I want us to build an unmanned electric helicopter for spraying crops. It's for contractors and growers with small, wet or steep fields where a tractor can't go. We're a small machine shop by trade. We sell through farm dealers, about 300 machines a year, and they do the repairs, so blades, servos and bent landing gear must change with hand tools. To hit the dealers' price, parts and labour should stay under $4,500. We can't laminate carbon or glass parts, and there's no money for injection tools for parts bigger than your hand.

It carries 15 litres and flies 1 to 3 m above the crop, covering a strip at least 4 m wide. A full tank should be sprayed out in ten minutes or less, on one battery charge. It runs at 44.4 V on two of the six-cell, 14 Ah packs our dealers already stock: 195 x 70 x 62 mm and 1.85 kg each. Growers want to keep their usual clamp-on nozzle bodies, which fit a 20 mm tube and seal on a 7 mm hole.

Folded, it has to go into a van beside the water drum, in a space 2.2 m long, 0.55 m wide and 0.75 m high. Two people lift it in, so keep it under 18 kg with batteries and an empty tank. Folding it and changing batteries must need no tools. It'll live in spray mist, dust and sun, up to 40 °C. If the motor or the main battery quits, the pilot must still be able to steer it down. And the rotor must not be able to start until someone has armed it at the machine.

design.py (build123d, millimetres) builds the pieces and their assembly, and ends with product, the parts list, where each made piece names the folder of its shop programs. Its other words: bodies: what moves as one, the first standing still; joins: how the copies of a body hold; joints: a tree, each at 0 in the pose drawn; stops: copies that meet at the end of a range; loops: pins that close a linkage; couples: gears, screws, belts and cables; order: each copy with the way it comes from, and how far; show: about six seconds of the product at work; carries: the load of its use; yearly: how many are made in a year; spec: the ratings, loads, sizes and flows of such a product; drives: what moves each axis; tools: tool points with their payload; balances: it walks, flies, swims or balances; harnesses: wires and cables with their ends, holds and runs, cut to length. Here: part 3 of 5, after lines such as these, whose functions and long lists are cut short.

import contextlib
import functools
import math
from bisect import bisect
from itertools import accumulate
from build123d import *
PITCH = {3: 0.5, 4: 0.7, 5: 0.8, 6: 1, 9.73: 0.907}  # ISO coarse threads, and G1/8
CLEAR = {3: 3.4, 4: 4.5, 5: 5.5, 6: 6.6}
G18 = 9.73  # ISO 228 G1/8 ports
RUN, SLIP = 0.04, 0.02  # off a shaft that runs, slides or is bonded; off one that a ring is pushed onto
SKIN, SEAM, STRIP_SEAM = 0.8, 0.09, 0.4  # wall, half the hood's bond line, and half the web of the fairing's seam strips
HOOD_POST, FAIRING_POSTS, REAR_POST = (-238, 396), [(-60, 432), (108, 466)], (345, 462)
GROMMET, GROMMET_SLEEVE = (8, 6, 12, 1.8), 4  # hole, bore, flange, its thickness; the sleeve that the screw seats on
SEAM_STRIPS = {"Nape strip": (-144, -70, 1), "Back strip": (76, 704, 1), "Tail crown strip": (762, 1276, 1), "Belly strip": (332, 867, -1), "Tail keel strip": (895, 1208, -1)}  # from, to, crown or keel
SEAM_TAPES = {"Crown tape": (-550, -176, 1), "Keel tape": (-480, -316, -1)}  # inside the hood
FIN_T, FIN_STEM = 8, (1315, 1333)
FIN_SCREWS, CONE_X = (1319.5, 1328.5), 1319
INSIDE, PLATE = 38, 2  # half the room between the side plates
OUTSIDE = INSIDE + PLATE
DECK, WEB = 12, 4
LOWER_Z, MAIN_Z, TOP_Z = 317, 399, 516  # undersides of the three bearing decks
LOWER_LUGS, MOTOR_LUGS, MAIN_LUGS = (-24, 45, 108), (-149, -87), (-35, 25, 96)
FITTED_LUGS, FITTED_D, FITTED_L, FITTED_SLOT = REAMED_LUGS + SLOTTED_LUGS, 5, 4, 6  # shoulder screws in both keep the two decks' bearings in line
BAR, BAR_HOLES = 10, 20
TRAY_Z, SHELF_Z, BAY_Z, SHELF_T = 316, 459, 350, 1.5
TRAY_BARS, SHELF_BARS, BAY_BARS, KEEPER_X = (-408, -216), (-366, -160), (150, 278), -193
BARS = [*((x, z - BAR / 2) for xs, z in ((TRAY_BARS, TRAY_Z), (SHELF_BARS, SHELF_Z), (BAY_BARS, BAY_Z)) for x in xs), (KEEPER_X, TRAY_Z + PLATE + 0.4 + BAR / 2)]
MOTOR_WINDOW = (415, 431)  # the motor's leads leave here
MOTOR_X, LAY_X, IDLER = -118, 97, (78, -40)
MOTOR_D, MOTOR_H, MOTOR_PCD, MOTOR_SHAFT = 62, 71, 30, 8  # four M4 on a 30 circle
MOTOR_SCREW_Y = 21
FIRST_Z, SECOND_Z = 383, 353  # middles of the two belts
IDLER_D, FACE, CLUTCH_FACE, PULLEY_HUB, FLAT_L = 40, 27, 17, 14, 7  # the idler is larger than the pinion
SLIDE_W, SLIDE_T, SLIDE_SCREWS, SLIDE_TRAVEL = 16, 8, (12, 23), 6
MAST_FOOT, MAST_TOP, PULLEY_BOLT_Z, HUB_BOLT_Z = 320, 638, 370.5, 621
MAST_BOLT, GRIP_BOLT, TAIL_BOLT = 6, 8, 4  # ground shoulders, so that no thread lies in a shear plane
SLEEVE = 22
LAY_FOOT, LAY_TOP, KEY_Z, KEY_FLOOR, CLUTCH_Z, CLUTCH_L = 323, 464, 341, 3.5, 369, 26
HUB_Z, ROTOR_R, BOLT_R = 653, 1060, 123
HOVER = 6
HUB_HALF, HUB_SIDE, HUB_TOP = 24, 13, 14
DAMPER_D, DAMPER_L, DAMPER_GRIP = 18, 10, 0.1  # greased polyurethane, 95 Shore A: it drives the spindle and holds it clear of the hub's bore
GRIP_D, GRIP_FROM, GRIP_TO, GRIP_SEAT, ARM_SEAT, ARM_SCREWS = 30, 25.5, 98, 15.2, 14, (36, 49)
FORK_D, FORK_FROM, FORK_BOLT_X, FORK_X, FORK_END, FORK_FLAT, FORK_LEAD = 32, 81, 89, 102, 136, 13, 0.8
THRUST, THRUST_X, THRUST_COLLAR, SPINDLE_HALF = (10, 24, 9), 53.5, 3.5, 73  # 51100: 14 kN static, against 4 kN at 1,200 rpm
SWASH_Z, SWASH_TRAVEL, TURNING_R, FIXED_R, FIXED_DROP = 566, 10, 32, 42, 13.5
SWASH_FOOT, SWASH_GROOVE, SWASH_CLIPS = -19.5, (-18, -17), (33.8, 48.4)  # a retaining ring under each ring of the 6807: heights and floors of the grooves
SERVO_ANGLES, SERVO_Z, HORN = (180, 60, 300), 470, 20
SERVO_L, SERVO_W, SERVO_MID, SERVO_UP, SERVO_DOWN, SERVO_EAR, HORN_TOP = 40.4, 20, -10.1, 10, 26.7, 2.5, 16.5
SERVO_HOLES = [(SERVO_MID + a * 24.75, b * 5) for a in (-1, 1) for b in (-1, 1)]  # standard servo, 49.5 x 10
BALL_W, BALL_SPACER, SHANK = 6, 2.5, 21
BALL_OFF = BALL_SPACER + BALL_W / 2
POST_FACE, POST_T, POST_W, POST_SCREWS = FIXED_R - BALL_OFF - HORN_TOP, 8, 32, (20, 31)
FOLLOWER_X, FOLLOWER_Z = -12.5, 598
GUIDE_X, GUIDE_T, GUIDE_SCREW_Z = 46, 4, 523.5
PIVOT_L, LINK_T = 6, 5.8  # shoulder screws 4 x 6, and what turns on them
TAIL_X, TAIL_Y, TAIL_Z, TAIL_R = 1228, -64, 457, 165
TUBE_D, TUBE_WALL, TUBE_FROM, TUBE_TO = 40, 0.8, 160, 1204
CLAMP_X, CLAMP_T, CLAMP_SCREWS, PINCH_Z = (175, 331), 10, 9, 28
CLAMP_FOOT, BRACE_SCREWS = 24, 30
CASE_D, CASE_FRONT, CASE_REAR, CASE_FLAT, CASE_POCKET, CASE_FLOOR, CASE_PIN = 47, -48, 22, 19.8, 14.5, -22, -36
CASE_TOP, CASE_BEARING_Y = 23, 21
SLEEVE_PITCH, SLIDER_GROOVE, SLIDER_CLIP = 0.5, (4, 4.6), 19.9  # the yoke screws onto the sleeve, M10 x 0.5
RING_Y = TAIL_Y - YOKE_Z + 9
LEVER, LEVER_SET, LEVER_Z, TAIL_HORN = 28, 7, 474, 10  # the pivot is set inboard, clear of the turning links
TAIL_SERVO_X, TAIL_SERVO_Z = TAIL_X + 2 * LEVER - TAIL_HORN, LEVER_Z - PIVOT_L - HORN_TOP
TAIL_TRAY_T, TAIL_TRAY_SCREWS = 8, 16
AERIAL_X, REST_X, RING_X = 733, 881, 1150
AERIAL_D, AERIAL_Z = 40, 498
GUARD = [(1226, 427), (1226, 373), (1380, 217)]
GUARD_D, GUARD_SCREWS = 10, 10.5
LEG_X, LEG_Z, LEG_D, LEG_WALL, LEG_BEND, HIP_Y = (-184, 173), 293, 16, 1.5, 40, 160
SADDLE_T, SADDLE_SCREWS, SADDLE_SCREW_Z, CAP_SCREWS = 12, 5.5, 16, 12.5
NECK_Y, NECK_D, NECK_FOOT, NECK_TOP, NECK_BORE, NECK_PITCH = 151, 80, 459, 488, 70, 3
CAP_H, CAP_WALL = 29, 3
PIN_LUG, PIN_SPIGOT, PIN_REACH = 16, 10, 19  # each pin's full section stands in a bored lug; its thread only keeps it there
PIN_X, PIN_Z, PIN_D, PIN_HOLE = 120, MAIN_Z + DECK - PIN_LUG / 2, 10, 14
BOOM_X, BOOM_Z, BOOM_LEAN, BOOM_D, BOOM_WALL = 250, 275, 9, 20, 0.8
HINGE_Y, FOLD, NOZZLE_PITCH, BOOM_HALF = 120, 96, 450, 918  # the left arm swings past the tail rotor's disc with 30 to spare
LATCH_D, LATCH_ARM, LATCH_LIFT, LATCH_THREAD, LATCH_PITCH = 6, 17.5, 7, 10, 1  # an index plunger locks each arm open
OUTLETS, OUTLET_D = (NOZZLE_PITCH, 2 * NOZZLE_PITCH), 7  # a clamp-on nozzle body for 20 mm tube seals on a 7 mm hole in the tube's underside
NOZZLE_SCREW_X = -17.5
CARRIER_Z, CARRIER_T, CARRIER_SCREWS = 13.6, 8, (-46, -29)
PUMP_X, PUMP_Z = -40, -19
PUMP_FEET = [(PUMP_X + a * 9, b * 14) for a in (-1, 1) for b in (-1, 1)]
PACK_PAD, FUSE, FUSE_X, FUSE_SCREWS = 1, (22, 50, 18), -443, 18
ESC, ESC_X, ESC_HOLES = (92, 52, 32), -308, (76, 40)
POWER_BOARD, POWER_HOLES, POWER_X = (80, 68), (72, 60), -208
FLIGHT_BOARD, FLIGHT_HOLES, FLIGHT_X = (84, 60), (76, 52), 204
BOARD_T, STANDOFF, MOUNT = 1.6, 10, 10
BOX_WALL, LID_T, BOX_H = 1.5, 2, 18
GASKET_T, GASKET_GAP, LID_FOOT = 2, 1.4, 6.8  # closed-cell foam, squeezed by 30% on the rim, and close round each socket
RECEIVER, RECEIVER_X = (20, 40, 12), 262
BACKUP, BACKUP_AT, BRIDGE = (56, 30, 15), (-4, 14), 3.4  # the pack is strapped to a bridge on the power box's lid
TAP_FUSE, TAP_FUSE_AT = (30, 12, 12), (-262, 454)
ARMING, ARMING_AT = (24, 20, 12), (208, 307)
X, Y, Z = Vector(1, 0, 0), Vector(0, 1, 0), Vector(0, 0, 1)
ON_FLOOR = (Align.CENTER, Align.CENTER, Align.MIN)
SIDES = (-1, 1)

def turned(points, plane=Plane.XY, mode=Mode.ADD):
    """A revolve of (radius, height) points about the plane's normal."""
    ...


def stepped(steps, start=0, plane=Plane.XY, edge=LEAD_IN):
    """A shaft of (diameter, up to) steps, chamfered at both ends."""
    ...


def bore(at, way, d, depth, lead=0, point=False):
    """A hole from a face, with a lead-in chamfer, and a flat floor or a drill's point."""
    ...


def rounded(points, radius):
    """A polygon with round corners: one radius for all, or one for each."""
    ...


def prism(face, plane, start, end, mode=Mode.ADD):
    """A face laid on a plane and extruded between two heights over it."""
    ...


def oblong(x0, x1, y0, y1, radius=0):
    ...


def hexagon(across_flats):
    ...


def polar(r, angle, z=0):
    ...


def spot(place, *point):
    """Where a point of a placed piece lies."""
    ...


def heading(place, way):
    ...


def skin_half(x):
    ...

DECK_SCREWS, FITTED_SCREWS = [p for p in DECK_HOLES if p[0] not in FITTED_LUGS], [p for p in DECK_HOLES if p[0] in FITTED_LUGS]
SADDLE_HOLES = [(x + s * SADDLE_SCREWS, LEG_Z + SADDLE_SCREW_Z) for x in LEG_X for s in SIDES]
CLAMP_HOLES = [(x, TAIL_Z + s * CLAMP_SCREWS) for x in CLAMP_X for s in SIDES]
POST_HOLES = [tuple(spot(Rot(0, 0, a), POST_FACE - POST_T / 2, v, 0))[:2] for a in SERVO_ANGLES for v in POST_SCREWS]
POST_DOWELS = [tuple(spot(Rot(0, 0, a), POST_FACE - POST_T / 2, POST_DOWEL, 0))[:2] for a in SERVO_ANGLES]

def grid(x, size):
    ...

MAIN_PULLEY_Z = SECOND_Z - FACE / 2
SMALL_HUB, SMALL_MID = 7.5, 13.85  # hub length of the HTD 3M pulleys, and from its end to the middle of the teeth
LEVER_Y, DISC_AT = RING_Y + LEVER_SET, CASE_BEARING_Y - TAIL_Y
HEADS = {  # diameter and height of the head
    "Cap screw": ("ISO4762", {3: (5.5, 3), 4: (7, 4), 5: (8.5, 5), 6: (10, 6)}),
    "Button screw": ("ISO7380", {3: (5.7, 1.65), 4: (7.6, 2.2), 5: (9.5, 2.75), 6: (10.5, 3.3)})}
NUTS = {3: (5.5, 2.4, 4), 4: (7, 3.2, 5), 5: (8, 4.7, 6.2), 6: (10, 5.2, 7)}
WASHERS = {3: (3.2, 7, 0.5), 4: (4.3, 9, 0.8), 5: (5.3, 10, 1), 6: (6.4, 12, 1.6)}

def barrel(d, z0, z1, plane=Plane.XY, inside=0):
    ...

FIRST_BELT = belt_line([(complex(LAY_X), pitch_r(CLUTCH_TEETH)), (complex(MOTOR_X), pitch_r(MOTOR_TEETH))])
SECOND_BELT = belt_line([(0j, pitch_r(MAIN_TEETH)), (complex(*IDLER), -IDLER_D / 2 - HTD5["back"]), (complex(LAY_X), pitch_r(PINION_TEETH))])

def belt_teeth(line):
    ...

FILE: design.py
def make_servo_case():
    """Origin: on the output's axis, under the ears."""
    with BuildPart() as case:
        prism(oblong(SERVO_MID - SERVO_L / 2, SERVO_MID + SERVO_L / 2, -SERVO_W / 2, SERVO_W / 2, 1.5), Plane.XY, -SERVO_DOWN, SERVO_UP)
        prism(oblong(SERVO_MID - 27.5, SERVO_MID + 27.5, -9, 9, 1.5), Plane.XY, 0, SERVO_EAR)
        barrel(13, SERVO_UP, SERVO_UP + 1.6)
        bore((0, 0, SERVO_UP + 1.6), -Z, 6, 8)
        with Locations(*SERVO_HOLES):
            Hole(CLEAR[3] / 2)
    return case.part


def make_servo_horn(reach):
    """The output spline with its aluminium arm, which points along +x."""
    with BuildPart() as horn:
        barrel(5.9, SERVO_UP - 6.4, HORN_TOP)
        barrel(10, HORN_TOP - 4.5, HORN_TOP)
        prism(oblong(0, reach + 3.5, -3.5, 3.5, [0, 3.4, 3.4, 0]), Plane.XY, HORN_TOP - 4.5, HORN_TOP)
        bore((reach, 0, HORN_TOP), -Z, 3, 5)
    return horn.part


def make_grommet(hole, inside, flange, lip, wall, squeeze=0):
    """Origin: the wall's outer face."""
    with BuildPart() as grommet:
        stepped([(hole + 1.6, -wall), (hole + squeeze, 0), (flange, lip)], -wall - lip, edge=1)
        Hole(inside / 2)
    return grommet.part


def make_rubber_mount():
    with BuildPart() as mount:
        stepped([(10, MOUNT), (3, MOUNT + 6)], edge=0.3)
        bore((0, 0, 0), Z, 3, 5.5)
    return mount.part


def make_block(size, radius):
    with BuildPart() as block:
        Box(*size, align=ON_FLOOR)
        fillet(block.edges().filter_by(Axis.X), radius)
    return block.part


def make_fuse_holder():
    with BuildPart() as holder:
        Box(*FUSE, align=ON_FLOOR)
        fillet(holder.edges().filter_by(Axis.Z), 3)
        for s in SIDES:
            bore((0, s * FUSE_SCREWS, 0), Z, 4, 8)
    return holder.part


def make_edge_trim():
    """Origin: on the plate's edge, which runs along x and faces +z."""
    with BuildPart() as trim:
        prism(oblong(-PLATE / 2 - 0.8, PLATE / 2 + 0.8, -3, 0.8, [0, 0, 1, 1]), Plane.YZ, -20, 20)
        prism(oblong(-PLATE / 2, PLATE / 2, -3, 0), Plane.YZ, -20, 20, Mode.SUBTRACT)
    return trim.part


def make_strap(width, top):
    with BuildPart() as strap:
        prism(oblong(-width / 2 - 1.2, width / 2 + 1.2, -1.2, top + 1.2, [1.2, 1.2, 5.2, 5.2]), Plane.YZ, -10, 10)
        prism(oblong(-width / 2, width / 2, 0, top, [0, 0, 4, 4]), Plane.YZ, -10, 10, Mode.SUBTRACT)
    return strap.part


def potted_case(size):
    """A small case that one M4 screw holds from behind."""
    prism(oblong(-size[0] / 2, size[0] / 2, -size[1] / 2, size[1] / 2, 2), Plane.XY, 0, size[2])
    bore((0, 0, 0), Z, 4, 8)


def make_tap_fuse_holder():
    with BuildPart() as holder:
        potted_case(TAP_FUSE)
        prism(oblong(-8, 8, -4, 4, 2), Plane.XY, TAP_FUSE[2], TAP_FUSE[2] + 8)  # cap over the fuse
    return holder.part


def make_arming_switch():
    with BuildPart() as unit:
        potted_case(ARMING)
        barrel(11, ARMING[2], ARMING[2] + 3, Plane((4.5, 0, 0)))  # lit button
        prism(oblong(-10, -4, -6, 6, 2), Plane.XY, ARMING[2], ARMING[2] + 1.5)  # cap of the USB socket
    return unit.part


def make_latch_body():
    """Origin: the seat of its thread."""
    with BuildPart() as body:
        stepped([(LATCH_THREAD, 14)], -7)
        prism(hexagon(12), Plane.XY, 0, 5)
        Hole(LATCH_D / 2)
    return body.part


def make_latch_pin():
    with BuildPart() as pin:
        stepped([(LATCH_D - RUN, 15)], -7 - LATCH_LIFT, edge=0.6)
        turned([(0, 14), (5.2, 14), (5.2, 6.5), (7.5, 6.5), (7.5, 15), (12.5, 19), (12.5, 23), (9, 26), (0, 27)])
    return pin.part


def make_motor_controller():
    with BuildPart() as controller:
        Box(*ESC, align=ON_FLOOR)
        fillet(controller.edges().filter_by(Axis.Z), 3)
        with Locations((0, 0, ESC[2])), GridLocations(1, 5.5, 1, 8):
            Box(ESC[0], 3.5, 16, mode=Mode.SUBTRACT)  # cooling fins
        for x, y in grid(0, ESC_HOLES):
            bore((x, y, 0), Z, 3, 6)
    return controller.part


def make_satellite_aerial():
    with BuildPart() as aerial:
        Cylinder(AERIAL_D / 2, 14, align=ON_FLOOR)
        fillet(aerial.edges().sort_by(Axis.Z)[-1], 5)
    return aerial.part


PUMP_TOP = CARRIER_Z - MOUNT - PUMP_Z


def make_pump():
    with BuildPart() as pump:
        prism(oblong(-19, 19, -20, PUMP_TOP, [8, 8, 3, 3]), Plane.XZ, -20, 20)
        stepped([(14, -76), (36, -19)], -80, Plane.XZ)
        bore((0, -20, 0), Y, G18, 9)
        bore((0, 0, -20), Z, G18, 9)
        for x, y in PUMP_FEET:
            bore((x - PUMP_X, y, PUMP_TOP), -Z, 3, 7)
    return pump.part


def make_strainer():
    """Origin: the seat of its thread; the hose comes in from +x."""
    with BuildPart() as strainer:
        stepped([(G18, 0), (26, 24), (22, 48)], -6)
        barrel(14, 0, 28, Plane.YZ.shift_origin((0, 0, 12)))
        bore((28, 0, 12), -X, 6, 28)
        bore((0, 0, -6), Z, 6.5, 12)
        bore((0, 0, 4), Z, 18, 42)
    return strainer.part


def make_distributor():
    """Origin: the seat of its thread; hoses leave along +x and to both sides."""
    with BuildPart() as cross:
        stepped([(G18, 0), (14, 22)], -6)
        for a in (-90, 0, 90):
            barrel(12, 0, 22, Plane((0, 0, 14), z_dir=polar(1, a)))
        bore((0, 0, -6), Z, 6, 24)
        for a in (-90, 0, 90):
            bore(polar(22, a, 14), polar(-1, a), 4, 20)
    return cross.part


def make_hose_elbow():
    """Origin: the seat of its thread; the hose comes in from +x."""
    with BuildPart() as elbow:
        stepped([(G18, 0), (13, 21)], -6)
        prism(hexagon(13.2), Plane.XY, 0, 5)
        barrel(12, 0, 20, Plane.YZ.shift_origin((0, 0, 14)))
        bore((0, 0, -6), Z, 5, 23)
        bore((20, 0, 14), -X, 4, 20)
    return elbow.part


def make_tank_cap():
    """Origin: the middle of its open rim."""
    r = NECK_D / 2 + CAP_WALL
    with BuildPart() as cap:
        turned([(0, 0), (r + 0.6, 0), (r, CAP_H - 2), (r - 2, CAP_H), (0, CAP_H)])
        with PolarLocations(r + 0.4, 24):
            Cone(2.4, 1.6, CAP_H - 4, align=ON_FLOOR)  # grip ribs
        bore((0, 0, 0), Z, NECK_D, CAP_H - CAP_WALL, 1)  # M80 x 3
        bore((0, 0, CAP_H), -Z, 1.5, CAP_WALL)  # vent
    return cap.part


def tank_spigot():
    """A barbed stem for a grommet, over a collar; origin: the collar's top."""
    turned([(0, -2), (8, -2), (8, 0), (4.1, 0), (4.1, 6), (4.6, 6), (3.8, 9), (0, 9)])


def make_tank_elbow():
    with BuildPart() as elbow:
        tank_spigot()
        stepped([(15, -1)], -23, edge=1)
        barrel(14, 0, 24, Plane.YZ.shift_origin((0, 0, -14)))
        bore((0, 0, 9), -Z, 6, 26)
        bore((24, 0, -14), -X, 5.5, 24)
    return elbow.part


def make_drain_cock():
    with BuildPart() as cock:
        tank_spigot()
        stepped([(7, -12), (11, -1)], -20)
        prism(oblong(-30, 0, -10, -4, 2), Plane.XZ, -1.5, 1.5)
        bore((0, 0, 9), -Z, 5, 12)
        bore((0, 0, -20), Z, 4, 8)
    return cock.part


def make_nozzle_body():
    """Origin: on the tube's axis, which runs along y."""
    with BuildPart() as body:
        prism(rounded([(-22, -12), (-12, -20), (12, -20), (21, -10), (21, 10), (10, 19), (-10, 19), (-22, 14)], 4), Plane.XZ, -12, 12)
        stepped([(17, -56), (22, -19)], -68)
        stepped([(20, 22), (27, 34)], 0, Plane((0, 0, -38), z_dir=Y), 1)  # anti-drip valve
        bore((0, -12, 0), Y, BOOM_D, 24)
        bore((0, 0, 0), -Z, OUTLET_D, 68)
        bore((NOZZLE_SCREW_X, 0, 20), -Z, 4, 32)
    return body.part


def make_nozzle_screw():
    with BuildPart() as screw:
        stepped([(4, 19), (8, 24), (4, 40)], -12, Plane((NOZZLE_SCREW_X, 0, 0)))
    return screw.part


def make_nozzle_cap():
    with BuildPart() as cap:
        stepped([(9, -78), (25, -56)], -87, edge=1)
        prism(oblong(-18, 18, -74, -62, 3), Plane.XZ, -2.5, 2.5)
        bore((0, 0, -56), -Z, 17, 12)
        bore((0, 0, -56), -Z, 5, 27)
        Hole(0.4)
        prism(oblong(-0.6, 0.6, -6, 6), Plane.XY, -87, -85, Mode.SUBTRACT)  # the fan lies across the flight path
    return cap.part


# ---------------------------------------------------------------- pieces

GREEN, BLUE, WHITE, BLACK, BARE = "#35d957 paint", "#1746c8 anodised", "white paint", "black anodised", "aluminium"
A7075, A6061 = "aluminium 7075-T6", "aluminium 6061-T6"
MADE = [  # material, finish, pieces
    ("ASA", GREEN, ["Left hood", "Right hood", "Left fairing", "Right fairing"]),
    ("PA12", GREEN, ["Fin"]),
    ("PA12", "white plastic", ["Boom rest"]),
    ("PA12", "black plastic", ["Fairing ring", "Aerial mount", "Avionics box", "Avionics lid", "Power box", "Power lid"]),
    ("HDPE", "white plastic", ["Tank", "Tank sleeve", "Filler neck"]),
    ("spruce", "#e4e8ee paint", ["Main blade"]),
    ("brass C360", "#e4e8ee paint", ["Blade weight"]),
    ("PA6-GF30", "black plastic", ["Tail blade"]),
    (A6061, WHITE, ["Leg frame", "Skid", "Skid stub", "Side rail", "Cross rail", "Wheel fork", "Tail guard"]),
    ("PA6", "light grey plastic", ["Wheel hub"]),
    ("acetal (POM)", "black plastic", ["Swash guide", "Tail pitch link", "Tail servo link"]),
    ("foam", "black rubber", ["Tyre", "Avionics gasket", "Power gasket"]),
    ("rubber PU", "black rubber", ["Damper"]),
    (A7075, BLACK, ["Side plate", "Power shelf", "Avionics shelf", "Tail brace", "Battery tray", "Root doubler", "Follower arm", "Main pulley", "Clutch pulley", "Head button", "Tail grip"]),
    (A7075, BLUE, ["Rotor hub", "Main grip", "Pitch arm", "Turning ring", "Fixed ring", "Tail case", "Guard socket", "Pitch yoke", "Slider ring"]),
    (A7075, BARE, ["Main deck", "Lower deck", "Top plate", "Servo post", "Motor plate", "Tail hub", "Pitch lever", "Tail servo tray", "Tank pin", "Follower knuckle", "Boom carrier",
                   "Blade fork", "Idler slide"]),
    (A6061, BARE, ["Cross bar", "Shell post", "Short shell post", "Leg saddle", "Leg cap", "Tube clamp", "Mast sleeve", "Mast spacer", "Idler roller", "Lever post",
                   "Grommet sleeve", "Boom knuckle", "Centre block", "Belt roller", "Roller spacer"]),
    (A6061, BLACK, ["Tail tube", "Boom tube", "Centre tube", "Tube plug"]),
    ("alloy steel 42CrMo4", "ground steel", ["Mast", "Spindle", "Tail shaft"]),
    ("case-hardening steel 16MnCr5", "ground steel", ["Layshaft"]),
    ("stainless steel 303", "stainless steel", ["Idler post", "Roller pin", "Ball spacer", "Thrust collar"]),
    ("brass C360", "brass", ["Slider sleeve", "Blade bush"]),
    ("FR4", "green plastic", ["Power board", "Flight board"])]
PIECES = {name: {"folder": name.lower().replace(" ", "_"), "material": material, "finish": finish} for material, finish, names in MADE for name in names}


def thread(male, d, start, end, pitch=None):
    return {"male": male, "d": d, "pitch": pitch or PITCH[d], "from": list(start), "to": list(end)}


def axial(male, d, z0, z1, pitch=None):
    return thread(male, d, (0, 0, z0), (0, 0, z1), pitch)


def buy(name, sold_as, material, finish, grams, *threads, **more):
    PIECES[name] = {"bought": sold_as, "material": material, "finish": finish, "grams": grams, **({"threads": list(threads)} if threads else {}), **more}


PIECES["Filler neck"]["threads"] = [axial(True, NECK_D, 4, NECK_TOP - NECK_FOOT, NECK_PITCH)]
PIECES["Slider sleeve"]["threads"] = [axial(True, 10, 3, -5, SLEEVE_PITCH)]
PIECES["Pitch yoke"]["threads"] = [axial(False, 10, -5, 3, SLEEVE_PITCH)]
PIECES["Boom carrier"]["threads"] = [thread(False, LATCH_THREAD, (0, s * (HINGE_Y + LATCH_ARM), CARRIER_T), (0, s * (HINGE_Y + LATCH_ARM), 0), LATCH_PITCH) for s in SIDES]
PIECES["Tank pin"]["threads"] = [axial(True, 6, -PLATE - PIN_SPIGOT - 2, -PLATE - PIN_REACH)]
PIECES["Main deck"]["threads"] = [thread(False, 6, (a * PIN_X, s * (INSIDE - PIN_SPIGOT), PIN_Z - MAIN_Z), (a * PIN_X, s * (INSIDE - PIN_REACH), PIN_Z - MAIN_Z)) for a in SIDES for s in SIDES]
PIECES.update({name: {"bought": sold_as} for name, sold_as in {
    "Countersunk screw": "ISO10642 M4x12", "Tapping screw": "TAPPING 2.9x16", "Set screw M4": "ISO4026 M4x5", "Set screw M5": "ISO4026 M5x6",
    "Servo rod": "ROD M3x55", "Pitch rod": "ROD M3x65", "Follower rod": "ROD M3x22", "Jam nut": "ISO4032 M3", "Insert": "INSERT M4x6",
    "Guide pin": "ISO2338 4x30", "Clinch stud": "STUD M4x8", "Slider pin": "ISO2338 3x10",
    "Post dowel": "ISO2338 3x8", "Edge pin": "ISO2338 2x6", "Root pin": "ISO2338 4x16",
    **{f"Lock nut M{d}": f"ISO10511 M{d}" for d in NUTS}, **{f"Washer M{d}": f"ISO7089 M{d}" for d in WASHERS},
    **{f"Bearing {size} {ring}": f"BEARING {size}" for size in ("6002", "6900", "609") for ring in ("inner", "outer")}}.items()})
STEEL = ("bearing steel 100Cr6", "ground steel")
for size, sold_as, grams in (("6807", "6807-2RS, 35 x 47 x 7", 27), ("3800", "3800-2RS, double row, 10 x 19 x 8", 8), ("MR105", "MR105-2RS, 5 x 10 x 4", 1.2), ("F696", "F696-2RS, flanged, 6 x 15 x 5", 4.2)):
    buy(f"Bearing {size} inner", "ball bearing " + sold_as, *STEEL, grams / 3)
    buy(f"Bearing {size} outer", "ball bearing " + sold_as, *STEEL, grams * 2 / 3)
for name, sold_as, grams in (("Main thrust", "51100, 10 x 24 x 9, 14 kN static", 19), ("Tail thrust", "F5-10M, 5 x 10 x 4", 1.2)):
    buy(name + " washer", "thrust ball bearing " + sold_as, *STEEL, grams / 3)
    buy(name + " race", "thrust ball bearing " + sold_as, *STEEL, grams * 2 / 3)
buy("Swash ball", "spherical plain bearing GE15C, 15 x 26 x 12", *STEEL, 13)
buy("Swash ball race", "spherical plain bearing GE15C, 15 x 26 x 12", *STEEL, 12)
buy("Rod end", "all-metal ball link, tapped M3, ball bore 3", "zinc steel", "zinc steel", 4.5, thread(False, 3, (SHANK, 0, 0), (SHANK - 10, 0, 0)))
buy("Rod end ball", "all-metal ball link, tapped M3, ball bore 3", "bearing steel", "chrome", 1.5)
buy("Roller clutch", "drawn cup roller clutch with needle bearings HFL1426, 14 x 20 x 26, 17 N m", *STEEL, 20)
buy("Stop pin", "hardened dowel pin ISO8734 6 x 16", *STEEL, 3.5)
buy("Clutch shim", "shim ring 12 x 18 x 1, steel, DIN 988", "steel", "bright steel", 1.1)
buy("Spindle shim", "shim ring 10 x 13 x 1, steel", "steel", "bright steel", 0.4)
CLIPS = {"Swash inner clip": ("35 shaft", SWASH_CLIPS[0], 38.4, 0.95, 2), "Swash outer clip": ("47 bore", 43.4, SWASH_CLIPS[1], 0.95, 2.7), "Slider clip": ("19 bore", 17, SLIDER_CLIP, 0.55, 0.4)}
for name, (seat, *_, grams) in CLIPS.items():
    buy(name, f"spiral retaining ring of flat wire, without lugs, for a {seat}", "stainless spring steel 301", "stainless steel", grams, flexible=True)
buy("Tail shim", "shim ring 5 x 7 x 0.5, steel", "steel", "bright steel", 0.1)
buy("Key", "parallel key DIN6885 A 4 x 4 x 20, steel C45", "steel C45", "bright steel", 2.4)
buy("Pivot screw", "precision shoulder screw 4 x 6, thread M3 x 4", "alloy steel 12.9", "blackened steel", 1.5, axial(True, 3, 0, -4))
buy("Tail spindle screw", "precision shoulder screw 5 x 14, thread M4 x 6", "alloy steel 12.9", "blackened steel", 4.4, axial(True, 4, 0, -6))
buy("Axle screw", "shoulder screw 6 x 25, M5, ISO 7379, 12.9", "alloy steel 12.9", "blackened steel", 9.3, axial(True, 5, 0, -9.5))
FITTED_BOLTS = {  # shoulder and its length, thread and its length, head and its height; grams
    "Mast bolt": (MAST_BOLT, 25, 5, 9.5, 10, 4.5, 9.3), "Blade bolt": (GRIP_BOLT, 25, 6, 11, 13, 5.5, 17), "Fork bolt": (GRIP_BOLT, 30, 6, 11, 13, 5.5, 19),
    "Tail blade bolt": (TAIL_BOLT, 15, 3, 7, 7, 3, 2.7), "Deck screw": (FITTED_D, FITTED_L, 4, 6, 9, 4, 2.9)}
for name, (d, length, thread_d, thread_l, *_, grams) in FITTED_BOLTS.items():
    buy(name, f"precision shoulder screw {d} x {length}, thread M{thread_d} x {thread_l}, 12.9, zinc flake", "alloy steel 12.9", "zinc steel", grams, axial(True, thread_d, 0, -thread_l))
LATCH = "index plunger with spring and rest position, pin 6, lift 7, M10 x 1, stainless"
buy("Latch body", LATCH, "stainless steel 303", "stainless steel", 8, axial(True, LATCH_THREAD, 0, -7, LATCH_PITCH))
buy("Latch pin", LATCH, "hardened stainless steel and PA6", "black plastic", 11)
buy("Tank cap", "vented screw cap M80 x 3 for spray tanks", "HDPE", "white plastic", 39, axial(False, NECK_D, 1, CAP_H - CAP_WALL, NECK_PITCH))
for name, (first, last, _) in SEAM_STRIPS.items():
    buy(name, f"rubber H joining strip for 0.8 mm sheet, cut to {last - first}", "rubber EPDM", "#35d957 plastic", round((last - first) * 0.017, 1), flexible=True)
for name, (first, last, _) in SEAM_TAPES.items():
    buy(name, f"woven glass tape 16 wide, laid in epoxy, over {last - first}", "fabric", "white fabric", round((last - first) * 0.016, 1), flexible=True)
buy("Thumb screw", "knurled thumb screw M4 x 10, with collar and nylon locking patch, head 16 x 9.5", "stainless steel 303", "stainless steel", 8.5, axial(True, 4, 0, -10))
buy("Standoff", "aluminium round spacer M3 x 10, threaded, outside 6", "aluminium", "plain aluminium", 0.61, axial(False, 3, 0, STANDOFF))
buy("Friction washer", "plastic washer M6, 6.4 x 18 x 1.6, wide, nylon", "pa66", "white nylon", 0.4)
buy("Tank washer", "large washer ISO7093 M5, 15 x 1, stainless", "stainless steel 304", "stainless steel", 1.2)
buy("Motor pulley", "flanged pulley HTD 5M, 20 teeth, 15 mm belt, bore 8", "aluminium 6061", BARE, 42, thread(False, 4, (4, 0, 4), (11.5, 0, 4)))
buy("Pinion pulley", "flanged pulley HTD 5M, 24 teeth, 25 mm belt, bore 12, keyway", "aluminium 6061", BARE, 80, thread(False, 5, (7.5, 0, 4), (13.5, 0, 4)))
buy("Takeoff pulley", "flanged pulley HTD 3M, 32 teeth, 9 mm belt, bore 10", "aluminium 6061", BARE, 26, thread(False, 4, (5, 0, 3.75), (10, 0, 3.75)))
buy("Tail pulley", "flanged pulley HTD 3M, 24 teeth, 9 mm belt, bore 6", "aluminium 6061", BARE, 15, thread(False, 4, (3, 0, 3.75), (8, 0, 3.75)))
for name, line, width, grams in (("First belt", FIRST_BELT, 15, 32), ("Second belt", SECOND_BELT, 25, 41)):
    buy(name, f"high-torque timing belt round-tooth 5 mm, {width} wide, endless, {5 * belt_teeth(line)} long, {belt_teeth(line)} teeth", "rubber", "black rubber", grams, flexible=True)
buy("Tail belt", "timing belt round-tooth 3 mm, 9 wide, endless, 2346 long, 782 teeth", "rubber", "black rubber", 46, flexible=True)
MOTOR = "brushless outrunner motor 5040, 350 KV, 50 V 115 A, shaft 8"  # 34.3 V of back-EMF at 1,200 rotor rpm: 85% throttle in a loaded hover at half charge
buy("Motor stator", MOTOR, "copper on silicon steel", "copper", 420, *(thread(False, 4, polar(MOTOR_PCD / 2, a), polar(MOTOR_PCD / 2, a, 8)) for a in range(45, 360, 90)))
buy("Motor bell", MOTOR, "aluminium and steel", "grey anodised", 280)
for name, sold_as, reach, grams in (("Swash servo", "5 N m, rated 1.7 N m, 0.12 s", HORN, 76), ("Tail servo", "1.5 N m, 0.06 s", TAIL_HORN, 62)):
    sold_as = f"waterproof standard servo 8.4 V, {sold_as}, with aluminium arm"
    buy(name, sold_as, "pa6, glass-filled", "black plastic", grams)
    buy(name + " horn", sold_as, "aluminium", "#c0281e anodised", 4, thread(False, 3, (reach, 0, HORN_TOP), (reach, 0, HORN_TOP - 4.5)))
buy("Shell grommet", "rubber grommet for an 8 mm hole, 8 x 6, 0.8 mm panel", "rubber", "light grey rubber", 0.4)
buy("Edge trim", "rubber U edge trim for 2 mm sheet, cut to 40", "rubber EPDM", "black rubber", 0.4)
buy("Pack pad", "self-adhesive anti-slip foam pad 190 x 62 x 1", "foam", "black rubber", 2)
buy("Fuse holder", "MIDI fuse holder with 125 A 58 V fuse and 16 mm2 leads", "PA66 and copper", "black plastic", 35, *(thread(False, 4, (0, s * FUSE_SCREWS, 0), (0, s * FUSE_SCREWS, 8)) for s in SIDES))
buy("Tap fuse holder", "sealed mini blade fuse holder with 3 A 58 V fuse and leads", "PA66 and copper", "black plastic", 9, axial(False, 4, 0, 8))
buy("Port grommet", "FKM sealing grommet for a 12 mm hole, 12 x 8, 2 mm wall", "rubber FKM", "black rubber", 1.3)
buy("Cap gasket", "flat gasket 70 x 79.5 x 2, FKM", "rubber FKM", "black rubber", 4)
buy("Rubber mount", "rubber buffer mount 10 x 10 M3, stud 6 mm and tapped hole", "rubber", "black rubber", 2.5, axial(False, 3, 0, 5.5), axial(True, 3, MOUNT, MOUNT + 6))
buy("Battery pack", "lithium polymer pack 6S 22.2 V 14 Ah 15C, with protection board, thermistor and 7 mm anti-spark sockets", "lithium polymer", "#30343c plastic", 1850)
buy("Battery strap", "hook-and-loop battery strap 20 x 450", "fabric", "#c0281e fabric", 8, flexible=True)
buy("Backup pack", "lithium polymer pack 2S 7.4 V 850 mAh 30C, with protection board, thermistor and XT30 lead", "lithium polymer", "#30343c plastic", 50)
buy("Backup strap", "hook-and-loop battery strap 20 x 150", "fabric", "#c0281e fabric", 3, flexible=True)
buy("Arming switch", "sealed latching arming switch 5 V with status lamp and capped USB socket", "ABS", "dark grey plastic", 10, axial(False, 4, 0, 8))
buy("Motor controller", "potted brushless speed controller 50 V 200 A with governor and 8.4 V servo regulator, 12 A, 30 A peak", "aluminium", BLACK, 290, *(thread(False, 3, (x, y, 0), (x, y, 6)) for x, y in grid(0, ESC_HOLES)))

buy("Receiver", "2.4 GHz radio receiver 5 V, sealed, serial output and fail-safe switch output, built-in aerials", "ABS", "dark grey plastic", 12)
buy("Satellite aerial", "satellite receiver with compass 5 V, 40 mm puck", "ABS", "#d0323c plastic", 22)
buy("Pump", "diaphragm pump 12 V 24 W, 2 L/min at 2.5 bar, FKM valves, G1/8 ports", "PP and steel", "black plastic", 270,
    thread(False, G18, (0, -20, 0), (0, -11, 0)), axial(False, G18, -20, -11), *(thread(False, 3, (x - PUMP_X, y, PUMP_TOP), (x - PUMP_X, y, PUMP_TOP - 7)) for x, y in PUMP_FEET))
buy("Strainer", "line strainer 80 mesh, G1/8 to 8 mm push-in", "PP", "#d8b020 plastic", 20, axial(True, G18, 0, -6))
buy("Distributor", "push-in cross G1/8 to three 6 mm tubes, 10 bar", "PBT", "black plastic", 16, axial(True, G18, 0, -6))
buy("Hose elbow", "plastic push-in swivel elbow G1/8 to 6 mm tube, 10 bar", "PBT", "black plastic", 9, axial(True, G18, 0, -6))
buy("Tank elbow", "tank outlet elbow, barbed stem 8 to 8 mm push-in", "PP", "black plastic", 6)
buy("Drain cock", "drain cock with barbed stem 8", "brass", "brass", 18)
NOZZLE = "clamp-on nozzle body for 20 mm wet boom with anti-drip valve, quick cap and 110-01 flat fan tip"
buy("Nozzle body", NOZZLE, "acetal (POM)", "black plastic", 32)
buy("Nozzle screw", NOZZLE, "stainless steel 304", "stainless steel", 6)
buy("Nozzle cap", NOZZLE, "acetal (POM)", "#1f9c8c plastic", 7)


# ---------------------------------------------------------------- where each copy lies, in the order of assembly

# Screws, set screws and studs in metal take thread locker; bolts take lock nuts, and rods jam nuts.
# Bearing rings take a medium retaining compound, which lets go when warm.

PLACES, BODIES, JOINS, JOINTS, LOOPS, STOPS, ORDER = {}, {"frame": []}, [], [], [], [], []
BENCHES = [ORDER]


def at(point, z_dir=Z, x_dir=None):
    """The place whose z axis points along z_dir."""
    return Location(Plane(origin=Vector(point), x_dir=x_dir, z_dir=z_dir))


def copy(piece, place, body="frame"):
    PLACES.setdefault(piece, []).append(place)
    name = f"{piece}-{len(PLACES[piece])}"
    BODIES.setdefault(body, []).append(name)
    return name


def step(names, way=None, travel=40, **more):
    BENCHES[-1].append({"put": list(names), **({"from": list(way), "travel": travel} if way is not None else {}), **more})


def put(piece, place, way=None, travel=40, body="frame", join=None, **more):
    """One copy in a step of its own; join: (the copy that holds it, how)."""
    name = copy(piece, place, body)
    step([name], way, travel, **more)
    if join:
        JOINS.append([name, *join])
    return name


@contextlib.contextmanager
def aside(group, way=None, travel=40, **more):
    """A sub-assembly that is built on a bench of its own, then fitted."""
    BENCHES.append([])
    yield
    steps = BENCHES.pop()
    BENCHES[-1].append({"group": group, "steps": steps})
    step(["@" + group], way, travel, **more)


def several(piece, points, out, body="frame", travel=20):
    names = [copy(piece, at(p, out), body) for p in points]
    step(names, out, travel)
    return names


def screws(d, length, points, out, body="frame", kind="Cap screw"):
    piece = f"{kind} M{d}x{length}"
    PIECES[piece] = {"bought": f"{HEADS[kind][0]} M{d}x{length}"}
    return several(piece, points, out, body, length + 3)


def buttons(d, length, points, out, body="frame"):
    return screws(d, length, points, out, body, "Button screw")


def slot_screws(d, length, points, out):
    several(f"Washer M{d}", points, out)
    screws(d, length, [Vector(p) + out * WASHERS[d][2] for p in points], out)


def bolt(d, length, middle, out, grip, body="frame"):
    screws(d, length, [Vector(middle) + out * grip / 2], out, body)
    several(f"Lock nut M{d}", [Vector(middle) - out * grip / 2], -out, body, 12)


def fitted_bolt(piece, middle, out, grip, body, over=0):
    """A shoulder screw whose shoulder ends inside the far cheek, so that its nut still clamps; over: the height of a rim on the way in."""
    _, length, d, *_ = FITTED_BOLTS[piece]
    for name, way, seat, travel in ((piece, out, grip / 2 - length, grip + 12), (f"Washer M{d}", -out, grip / 2, 12), (f"Lock nut M{d}", -out, grip / 2 + WASHERS[d][2], 12)):
        place = at(Vector(middle) + way * seat, way)
        if over:
            put(name, place, body=body, path=[list(way * (grip + 10)), [0, 0, over], list(way * 60)])
        else:
            put(name, place, way, travel, body)


def plate_screws(holes, sides=SIDES):
    for s in sides:
        buttons(4, 10, [(x, s * OUTSIDE, z) for x, z in holes], s * Y)


def bearing(size, place, way, outer, inner, seat, travel=15, join="press"):
    """Both rings, on their bodies; the outer one is fast in its seat."""
    rings = copy(f"Bearing {size} outer", place, outer), copy(f"Bearing {size} inner", place, inner)
    step(rings, way, travel)
    JOINS.append([rings[0], seat, join])
    return rings[1]


def set_screw(d, tip, out, body):
    put(f"Set screw M{d}", at(Vector(tip) + out * (d + 1), out), out, 14, body)


def joint(name, kind, on, moves, point, axis, **more):
    JOINTS.append({"name": name, "type": kind, "on": on, "moves": moves, "at": list(point), "axis": list(axis), **more})


def rod_end(centre, axis, toward, body, carrier, way=None):
    along = (toward - centre).normalized()
    step([copy("Rod end", at(centre, axis - along * axis.dot(along), along), body), copy("Rod end ball", at(centre, axis), carrier)], way, 12)


def ball_spacer(centre, axis, carrier):
    put("Ball spacer", at(centre - axis * BALL_OFF, axis), axis, 5, carrier)


def control_rod(name, rod, ends, way, swing):
    """A rod between two balls, each as (centre, axis of its screw, body, length of the screw)."""
    (a, a_axis, a_body, _), (b, b_axis, b_body, _) = ends
    along = (b - a).normalized()
    for centre, axis, carrier, _ in ends:
        ball_spacer(centre, axis, carrier)
    with aside(name, way, 20):
        rod_end(a, a_axis, b, name, a_body)
        put(rod[0], at((a + b) / 2 + along * rod[1] / 2, along), along, 12, name)
        put("Jam nut", at(a + along * SHANK, along), along, 60, name)
        put("Jam nut", at(b - along * SHANK, -along), along, 15, name)
        rod_end(b, b_axis, a, name, b_body, along)
    for centre, axis, carrier, length in ends:
        screws(3, length, [centre + axis * BALL_W / 2], axis, carrier)
    joint(name, "ball", a_body, name, a, a_axis, range={"tilt": [-2, 2], "lean": [-2, 2], "turn": [-swing, swing]})
    LOOPS.append({"between": [name, b_body], "type": "ball", "at": list(b), "axis": list(b_axis)})


def servo(piece, place, turn, body):
    out = heading(place, Z)
    step([copy(piece, place), copy(piece + " horn", place * Rot(0, 0, turn), body)], out, 40)
    screws(3, 10, [spot(place, x, y, SERVO_EAR) for x, y in SERVO_HOLES], out)


# Main deck, servo posts and top bearing
put("Main deck", Pos(0, 0, MAIN_Z))
bearing("6002", Pos(0, 0, MAIN_Z), -Z, "frame", "rotor", "Main deck-1")
bearing("6900", Pos(LAY_X, 0, MAIN_Z), -Z, "frame", "layshaft", "Main deck-1")
SERVOS = ("front servo", "right servo", "left servo")
SERVO_PLACES = [Rot(0, 0, a) * at((POST_FACE, HORN, SERVO_Z), X, -Z) for a in SERVO_ANGLES]
for name, angle, place, dowel in zip(SERVOS, SERVO_ANGLES, SERVO_PLACES, POST_DOWELS):
    with aside(name + " post", Z, 120):
        post = put("Servo post", Rot(0, 0, angle) * Pos(POST_FACE, HORN, MAIN_Z + DECK))
        for z, out in ((MAIN_Z + DECK, -Z), (TOP_Z, Z)):
            put("Post dowel", at(Vector(*dowel, z) - out * 5, out), out, 10, join=(post, "press"))
        servo("Swash servo", place, -90, name + " horn")
    joint(name, "hinge", "frame", name + " horn", spot(place, 0, 0, SERVO_UP), polar(-1, angle), range=[-31, 31])
screws(4, 12, [(x, y, MAIN_Z + DECK - WEB) for x, y in POST_HOLES], -Z)
put("Top plate", Pos(0, 0, TOP_Z), Z)
screws(4, 12, [(x, y, TOP_Z + WEB) for x, y in POST_HOLES], Z)
bearing("6002", Pos(0, 0, TOP_Z + 3), Z, "frame", "rotor", "Top plate-1")

# Motor and the two belt stages
MOTOR_FACE = MAIN_Z + DECK + WEB
with aside("motor", Z, 160):
    put("Motor plate", Pos(MOTOR_X, 0, MAIN_Z + DECK))
    step([copy("Motor stator", Pos(MOTOR_X, 0, MOTOR_FACE)), copy("Motor bell", Pos(MOTOR_X, 0, MOTOR_FACE), "motor")], Z, 60)
    screws(4, 10, [Vector(polar(MOTOR_PCD / 2, a, MAIN_Z + DECK)) + X * MOTOR_X for a in range(45, 360, 90)], -Z)
    put("Motor pulley", at((MOTOR_X, 0, FIRST_Z + 18), -Z, X), -Z, 40, "motor")
    set_screw(4, (MOTOR_X + MOTOR_SHAFT / 2 - 0.5, 0, FIRST_Z + 14), X, "motor")
slot_screws(4, 12, [(x, s * MOTOR_SCREW_Y, MOTOR_FACE) for x in MOTOR_LUGS for s in SIDES], Z)
PINION_Z = SECOND_Z - FACE / 2 - 9.5
with aside("layshaft", -Z, 90):
    put("Layshaft", Pos(LAY_X, 0, LAY_FOOT), body="layshaft")
    with aside("freewheel", -Z, 80):
        put("Clutch pulley", Pos(LAY_X, 0, CLUTCH_Z), body="layshaft")
        put("Roller clutch", Pos(LAY_X, 0, CLUTCH_Z), Z, 30, "layshaft", ("Clutch pulley-1", "press"))
    put("Clutch shim", Pos(LAY_X, 0, CLUTCH_Z - 1), -Z, 60, "layshaft")
    put("Key", at((LAY_X + KEY_FLOOR, 0, KEY_Z), X, Z), X, 10, "layshaft")
    put("Pinion pulley", Pos(LAY_X, 0, PINION_Z), -Z, 50, "layshaft")
    set_screw(5, (LAY_X + 7.5, 0, PINION_Z + 4), X, "layshaft")
put("First belt", Pos(0, 0, FIRST_Z), in_place="wound")
put("Mast", Pos(0, 0, MAST_FOOT), Z, 220, "rotor")
put("Mast sleeve", Pos(0, 0, MAIN_Z - SLEEVE), -Z, 90, "rotor")
put("Second belt", Pos(0, 0, SECOND_Z), in_place="wound")  # hooked slack over the pinion; the main pulley has no flange, and slides up into it
put("Main pulley", Pos(0, 0, MAIN_PULLEY_Z), -Z, 70, "rotor")
fitted_bolt("Mast bolt", (0, 0, PULLEY_BOLT_Z), Y, 2 * HUB_SIDE, "rotor", over=1.5)
put("Mast spacer", Pos(0, 0, LOWER_Z + DECK), -Z, 30, "rotor")
with aside("lower deck", -Z, 60):
    put("Lower deck", Pos(0, 0, LOWER_Z))
    bearing("6002", Pos(0, 0, MAST_FOOT), Z, "frame", "rotor", "Lower deck-1")
    bearing("6900", Pos(LAY_X, 0, LAY_FOOT), Z, "frame", "layshaft", "Lower deck-1")
    with aside("tensioner", Z):
        put("Idler slide", Pos(*IDLER, LOWER_Z + WEB))
        put("Idler post", Pos(*IDLER, LOWER_Z + WEB), Z, join=("Idler slide-1", "press"))
        with aside("idler", Z):
            put("Idler roller", Pos(*IDLER, MAIN_PULLEY_Z), body="idler")
            IDLER_RINGS = [bearing("6900", at((*IDLER, SECOND_Z + s * FACE / 2), -s * Z), s * Z, "idler", "frame", "Idler roller-1") for s in SIDES]
        several("Washer M6", [(*IDLER, MAIN_PULLEY_Z + FACE)], Z)
        buttons(6, 10, [(*IDLER, MAIN_PULLEY_Z + FACE + WASHERS[6][2])], Z)
    slot_screws(5, 12, [(IDLER[0], IDLER[1] + y, LOWER_Z) for y in SLIDE_SCREWS], -Z)
put("Takeoff pulley", Pos(LAY_X, 0, TAIL_Z - SMALL_MID), Z, 30, "layshaft")
set_screw(4, (LAY_X + 4.5, 0, TAIL_Z - SMALL_MID + SMALL_HUB / 2), X, "layshaft")
JOINS += [[f"Bearing 6002 inner-{k}", "Mast-1", "glue"] for k in (1, 2, 3)] + [[ring, "Idler post-1", "glue"] for ring in IDLER_RINGS]
JOINS += [["Bearing 6900 inner-1", "Layshaft-1", "press"], ["Bearing 6900 inner-2", "Layshaft-1", "glue"]]  # the lower deck and the main pulley slide off for a belt change
joint("main rotor", "hinge", "frame", "rotor", (0, 0, TOP_Z + 7), -Z)
joint("layshaft", "hinge", "frame", "layshaft", (LAY_X, 0, MAIN_Z + 3), -Z)
joint("motor", "hinge", "frame", "motor", (MOTOR_X, 0, MOTOR_FACE + 6), -Z)
joint("idler", "hinge", "frame", "idler", (*IDLER, SECOND_Z), -Z)

# Side plates, cross bars and clamps
BRACE_Z = TAIL_Z - CLAMP_FOOT - SHELF_T
for s in SIDES:
    with aside(f"side plate {s + 2}", s * Y, 60):
        plate = put("Side plate", Location(Plane.XZ.offset(INSIDE if s < 0 else -OUTSIDE)))
        put("Clinch stud", at((HOOD_POST[0], s * INSIDE, HOOD_POST[1]), s * Y), -s * Y, 12, join=(plate, "press"))
        for z, out in zip(MOTOR_WINDOW, (Z, -Z)) if s > 0 else ():
            put("Edge trim", at((MOTOR_X, INSIDE + PLATE / 2, z), out, X), join=(plate, "glue"), path=[list(4 * out), [0, 20, 0]])
        several("Shell post", [(x, s * OUTSIDE, z) for x, z in (HOOD_POST, *FAIRING_POSTS)], s * Y)
        several("Short shell post", [(REAR_POST[0], s * OUTSIDE, REAR_POST[1])], s * Y)
        buttons(4, 8, [(x, s * INSIDE, z) for x, z in (*FAIRING_POSTS, REAR_POST)], -s * Y)
        for piece, (x, z) in (("Tap fuse holder", TAP_FUSE_AT), ("Arming switch", ARMING_AT)) if s < 0 else ():
            put(piece, at((x, -OUTSIDE, z), -Y, X), -Y)
            buttons(4, 8, [(x, -INSIDE, z)], Y)
        step([copy("Leg saddle", Pos(x, s * (INSIDE - SADDLE_T / 2), LEG_Z)) for x in LEG_X], -s * Y)
        plate_screws(SADDLE_HOLES, [s])
    if s < 0:
        step([copy("Cross bar", Pos(x, 0, z)) for x, z in BARS], Y, 90)
        with aside("tail mount", Y, 90):
            put("Tail brace", Pos(0, 0, BRACE_Z))
            step([copy("Tube clamp", at((x, 0, TAIL_Z), X, Y)) for x in CLAMP_X], Z)
            buttons(4, 8, [(x, a * BRACE_SCREWS, BRACE_Z) for x in CLAMP_X for a in SIDES], -Z)
    several("Deck screw", [(x, s * (OUTSIDE - FITTED_L), z) for x, z in FITTED_SCREWS], s * Y)
    plate_screws(DECK_SCREWS + BARS + CLAMP_HOLES, [s])

# Electrics
BOX_Z, POWER_Z = BAY_Z + SHELF_T + MOUNT, SHELF_Z + SHELF_T
BACKUP_Z = POWER_Z + BOX_H + GASKET_GAP + LID_T + BRIDGE


def close_box(name, board, x, z, holes):
    """A board on its standoffs, under a lid with a self-adhesive gasket."""
    put(board, Pos(x, 0, z + PLATE + STANDOFF), Z)
    with aside(name.lower() + " cover", Z):
        cover = put(name + " lid", Pos(x, 0, z + BOX_H + GASKET_GAP))
        put(name + " gasket", Pos(x, 0, z + BOX_H + GASKET_GAP - GASKET_T), -Z, 15, join=(cover, "glue"))
    screws(3, 14, [(*p, z + BOX_H + GASKET_GAP + LID_T) for p in grid(x, holes)], Z)


with aside("avionics", path=[[0, 0, 2], [240, 0, 0]]):
    put("Avionics box", Pos(FLIGHT_X, 0, BOX_Z))
    corners = grid(FLIGHT_X, FLIGHT_HOLES)
    step([copy("Rubber mount", Pos(x, y, BOX_Z - MOUNT)) for x, y in corners], -Z)
    several("Standoff", [(x, y, BOX_Z + PLATE) for x, y in corners], Z)
    close_box("Avionics", "Flight board", FLIGHT_X, BOX_Z, FLIGHT_HOLES)
    put("Avionics shelf", Pos(0, 0, BAY_Z), -Z)
    buttons(3, 6, [(x, y, BAY_Z) for x, y in corners], -Z)
    put("Receiver", Pos(RECEIVER_X, 0, BAY_Z + SHELF_T), Z, join=("Avionics shelf-1", "glue"))  # double-sided foam tape
with aside("power shelf", Z, 80):
    put("Power shelf", Pos(0, 0, SHELF_Z))
    corners = grid(POWER_X, POWER_HOLES)
    put("Motor controller", Pos(ESC_X, 0, SHELF_Z + SHELF_T), Z)
    buttons(3, 6, [(x, y, SHELF_Z) for x, y in grid(ESC_X, ESC_HOLES)], -Z)
    put("Power box", Pos(POWER_X, 0, POWER_Z), Z)
    several("Standoff", [(x, y, POWER_Z + PLATE) for x, y in corners], Z)
    buttons(3, 8, [(x, y, SHELF_Z) for x, y in corners], -Z)
    close_box("Power", "Power board", POWER_X, POWER_Z, POWER_HOLES)
    put("Backup pack", Pos(POWER_X, 0, BACKUP_Z) * Pos(BACKUP_AT), Z)
    put("Backup strap", Pos(POWER_X, 0, BACKUP_Z - BRIDGE / 2) * Pos(BACKUP_AT), in_place="tied")
    JOINS += [["Backup strap-1", name, "tie"] for name in ("Power lid-1", "Backup pack-1")]
SHELF_SCREWS = buttons(4, 8, [(x, s * BAR_HOLES, z + SHELF_T) for xs, z in ((BAY_BARS, BAY_Z), (SHELF_BARS, SHELF_Z)) for x in xs for s in SIDES], Z)

# Swashplate
SWASH = Pos(0, 0, SWASH_Z)
put("Mast sleeve", Pos(0, 0, TOP_Z + DECK), Z, 120, "rotor", ("Mast-1", "glue"))  # retaining compound
with aside("swashplate", Z, 100):
    put("Fixed ring", SWASH, body="fixed ring")
    put("Guide pin", at((27, 0, SWASH_Z - FIXED_DROP), X), X, 12, "fixed ring", ("Fixed ring-1", "press"))
    bearing("6807", Pos(0, 0, SWASH_Z - 17), -Z, "fixed ring", "turning ring", "Fixed ring-1")
    put("Turning ring", SWASH, Z, 25, "turning ring", ("Bearing 6807 inner-1", "press"))
    for piece, body in (("Swash inner clip", "turning ring"), ("Swash outer clip", "fixed ring")):
        put(piece, at((0, 0, SWASH_Z + SWASH_GROOVE[1]), -Z), body=body, in_place="wound")
    step([copy("Swash ball race", SWASH, "turning ring"), copy("Swash ball", SWASH, "swash ball")], Z, 20)
    JOINS.append(["Swash ball race-1", "Turning ring-1", "press"])
joint("collective", "slide", "rotor", "swash ball", SWASH.position, Z, range=[-SWASH_TRAVEL, SWASH_TRAVEL])
joint("cyclic", "ball", "swash ball", "turning ring", SWASH.position, Z, range=[-8, 8])
joint("swash bearing", "hinge", "turning ring", "fixed ring", (0, 0, SWASH_Z - FIXED_DROP), Z)
LOOPS.append({"between": ["frame", "fixed ring"], "type": "slot", "at": [GUIDE_X + GUIDE_T / 2, 0, SWASH_Z - FIXED_DROP], "axis": [1, 0, 0], "along": [0, 0, 1]})
STOPS += [{"joint": "collective", "at": -SWASH_TRAVEL, "between": ["Swash ball-1", "Mast sleeve-2"]}, {"joint": "collective", "at": SWASH_TRAVEL, "between": ["Swash ball-1", "Rotor hub-1"]}]
for name, angle in zip(SERVOS, SERVO_ANGLES):
    out = Vector(polar(1, angle))
    control_rod(name + " rod", ("Servo rod", 55), [(out * FIXED_R + Z * SERVO_Z, out, name + " horn", 12), (out * FIXED_R + Z * (SWASH_Z - FIXED_DROP), out, "fixed ring", 16)], out, 33)

# Rotor head
BLADES = {"rear": 0, "front": 180}
GRIPS = {name: Pos(0, 0, HUB_Z) * Rot(0, 0, angle) * Rot(-HOVER, 0, 0) for name, angle in BLADES.items()}
with aside("rotor head", Z, 70):
    put("Rotor hub", Pos(0, 0, HUB_Z), body="rotor")
    put("Spindle", at((0, 0, HUB_Z), X), X, 120, "rotor")
    for name, grip in GRIPS.items():
        out, body = heading(grip, X), name + " grip"
        station = lambda r: at(spot(grip, r, 0, 0), out)
        put("Damper", station(GRIP_FROM - 1 - DAMPER_L), out, 80, "rotor")
        put("Spindle shim", station(GRIP_FROM - 1), out, 70, "rotor")
        with aside(body, out, 70):
            holder = put("Main grip", grip, body=body)
            JOINS.append([bearing("6900", station(GRIP_FROM), -out, body, "rotor", holder), "Spindle-1", "glue"])  # retaining compound
            put("Pitch arm", grip, heading(grip, -Y), 20, body)
            screws(3, 10, [spot(grip, x, -ARM_SEAT - 5, 0) for x in ARM_SCREWS], heading(grip, -Y), body)
        step([copy("Main thrust washer", station(THRUST_X), body), copy("Main thrust race", station(THRUST_X), "rotor")], out, 70)
        put("Thrust collar", station(THRUST_X + THRUST[2]), out, 70, "rotor")
        bearing("609", station(THRUST_X + THRUST[2] + THRUST_COLLAR), out, body, "rotor", holder, 70, "glue")  # it sets while the grip is pulled outward, so the thrust bearing takes the blade
        put("Washer M6", station(SPINDLE_HALF), out, 60, "rotor")
        screws(6, 16, [spot(grip, SPINDLE_HALF + WASHERS[6][2], 0, 0)], out, "rotor")
        put("Blade fork", grip, out, 25, body)
        fitted_bolt("Fork bolt", spot(grip, FORK_BOLT_X, 0, 0), heading(grip, -Y), 2 * GRIP_SEAT, body)
    put("Head button", Pos(0, 0, HUB_Z + HUB_TOP), Z, 15, "rotor")
    put("Countersunk screw", Pos(0, 0, HUB_Z + HUB_TOP + 5), Z, 15, "rotor")
fitted_bolt("Mast bolt", (0, 0, HUB_BOLT_Z), Y, 2 * HUB_SIDE, "rotor")
for name, grip in GRIPS.items():
    out, side = Vector(polar(1, BLADES[name])), Vector(polar(1, BLADES[name] + 90))
    arm, link = name + " follower arm", name + " follower link"
    ball, elbow, pivot = out * TURNING_R + Z * SWASH_Z, out * TURNING_R + Z * FOLLOWER_Z, out * FOLLOWER_X + Z * FOLLOWER_Z
    eye = side * (HUB_SIDE + PIVOT_L / 2)
    ball_spacer(ball, out, "turning ring")
    with aside(link, out, 8):
        put("Follower knuckle", at(elbow, side, out), body=link)
        put("Follower rod", at(elbow + Z * 3), -Z, 12, link)
        put("Jam nut", at(elbow - Z * 4, -Z), -Z, 20, link)
        put("Jam nut", at(ball + Z * SHANK), -Z, 15, link)
        rod_end(ball, out, elbow, link, "turning ring", -Z)
    screws(3, 16, [ball + out * BALL_W / 2], out, "turning ring")
    put("Follower arm", at(pivot + eye, side, out), side, 20, arm)
    several("Pivot screw", [pivot + side * HUB_SIDE], side, "rotor")
    several("Pivot screw", [elbow + side * HUB_SIDE], side, link)
    joint(arm, "hinge", "rotor", arm, pivot + eye, side, range=[-12, 12])
    joint(link, "hinge", arm, link, elbow + eye, side, range=[-13, 13])
    LOOPS.append({"between": [link, "turning ring"], "type": "ball", "at": list(ball), "axis": list(out)})
for name, grip in GRIPS.items():
    out, side = Vector(polar(1, BLADES[name])), Vector(polar(1, BLADES[name] + 90))
    joint(name + " pitch", "hinge", "rotor", name + " grip", spot(grip, GRIP_FROM + 2.5, 0, 0), -out, range=[-16, 15])  # -2 to 13 degrees of collective, and 8 of cyclic each way
    control_rod(name + " pitch link", ("Pitch rod", 65), [(spot(grip, 0, -TURNING_R, 0), -out, name + " grip", 16), (Z * SWASH_Z - side * TURNING_R, -side, "turning ring", 16)], -side, 17)
put("Swash guide", at((GUIDE_X, 0, GUIDE_SCREW_Z), X, Y), X, 20)
screws(3, 10, [(GUIDE_X + GUIDE_T, s * 5, GUIDE_SCREW_Z) for s in SIDES], X)

# Tail tube, case and servo
TAIL = Vector(TAIL_X, 0, TAIL_Z)
TAIL_SERVO = at((TAIL_SERVO_X, 0, TAIL_SERVO_Z), Z, -X)
LEVER_PIVOT, LEVER_END = Vector(TAIL_X + LEVER, LEVER_Y, LEVER_Z), Vector(TAIL_X + 2 * LEVER, RING_Y, LEVER_Z)
HORN_PIN = Vector(LEVER_END.X, 0, LEVER_Z - PIVOT_L)


def inserts(holder, x):
    for s in SIDES:
        put("Insert", at((x, s * (skin_half(x) - SKIN - GROMMET[3]), TAIL_Z), s * Y), s * Y, 10, join=(holder, "press"))  # knurled, and melted in


with aside("tail", X, 220):
    put("Tail case", Pos(TAIL))
    for s in SIDES:
        bearing("F696", at(TAIL + Y * s * CASE_BEARING_Y, -s * Y), s * Y, "frame", "tail rotor", "Tail case-1")
    put("Tail pulley", at(TAIL + Y * SMALL_MID, -Y, Z), Z, 45, "tail rotor")
    put("Tail belt", Pos(LAY_X, 0, TAIL_Z), in_place="threaded")  # its front loop is hooked over the take-off pulley as the tube goes in
    put("Tail shaft", at(TAIL + Y * CASE_BEARING_Y, -Y, Z), -Y, 50, "tail rotor")
    several("Washer M3", [TAIL + Y * CASE_BEARING_Y], Y, "tail rotor")
    buttons(3, 6, [TAIL + Y * (CASE_BEARING_Y + 0.5)], Y, "tail rotor")
    set_screw(4, TAIL + Y * (SMALL_MID - SMALL_HUB / 2) + Z * 2.5, Z, "tail rotor")
    put("Guard socket", Pos(GUARD[0][0], 0, TAIL_Z + CASE_FLOOR), -Z)
    screws(3, 10, [(GUARD[0][0] + s * GUARD_SCREWS, 0, TAIL_Z + CASE_FLOOR - WEB) for s in SIDES], -Z)
    put("Tail servo tray", Pos(TAIL_X + CASE_REAR, 0, TAIL_SERVO_Z), X)
    screws(3, 12, [(TAIL_X + CASE_REAR + 6, s * TAIL_TRAY_SCREWS, TAIL_SERVO_Z - TAIL_TRAY_T / 2) for s in SIDES], X)
    servo("Tail servo", TAIL_SERVO, 180, "tail servo horn")
    put("Tail servo link", at(HORN_PIN + Z * PIVOT_L / 2, Z, -Y), Z, 20, "tail servo link")
    several("Pivot screw", [HORN_PIN], Z, "tail servo horn")
    put("Lever post", Pos(LEVER_PIVOT.X, LEVER_Y, TAIL_SERVO_Z), Z)
    screws(3, 14, [(LEVER_PIVOT.X, LEVER_Y, TAIL_SERVO_Z - TAIL_TRAY_T)], -Z)
    inserts(put("Fin", Pos(FIN_STEM[0], 0, TAIL_SERVO_Z), Z), CONE_X)
    several("Tapping screw", [(x, 0, TAIL_SERVO_Z - TAIL_TRAY_T) for x in FIN_SCREWS], -Z)
    put("Tail tube", at((TUBE_FROM, 0, TAIL_Z), X, Y), -X, join=("Tail case-1", "glue"))
    for s in SIDES:
        buttons(3, 6, [TAIL + X * CASE_PIN + Y * s * CASE_D / 2], s * Y)  # their tips pin the tube
    for piece, x in (("Fairing ring", RING_X), ("Boom rest", REST_X), ("Aerial mount", AERIAL_X)):
        ring = put(piece, Pos(x, 0, TAIL_Z), -X, x - TUBE_FROM + 20, join=("Tail tube-1", "glue"))
        if x != REST_X:
            inserts(ring, x)
    put("Satellite aerial", Pos(AERIAL_X, 0, AERIAL_Z), Z, join=("Aerial mount-1", "glue"))  # double-sided foam tape
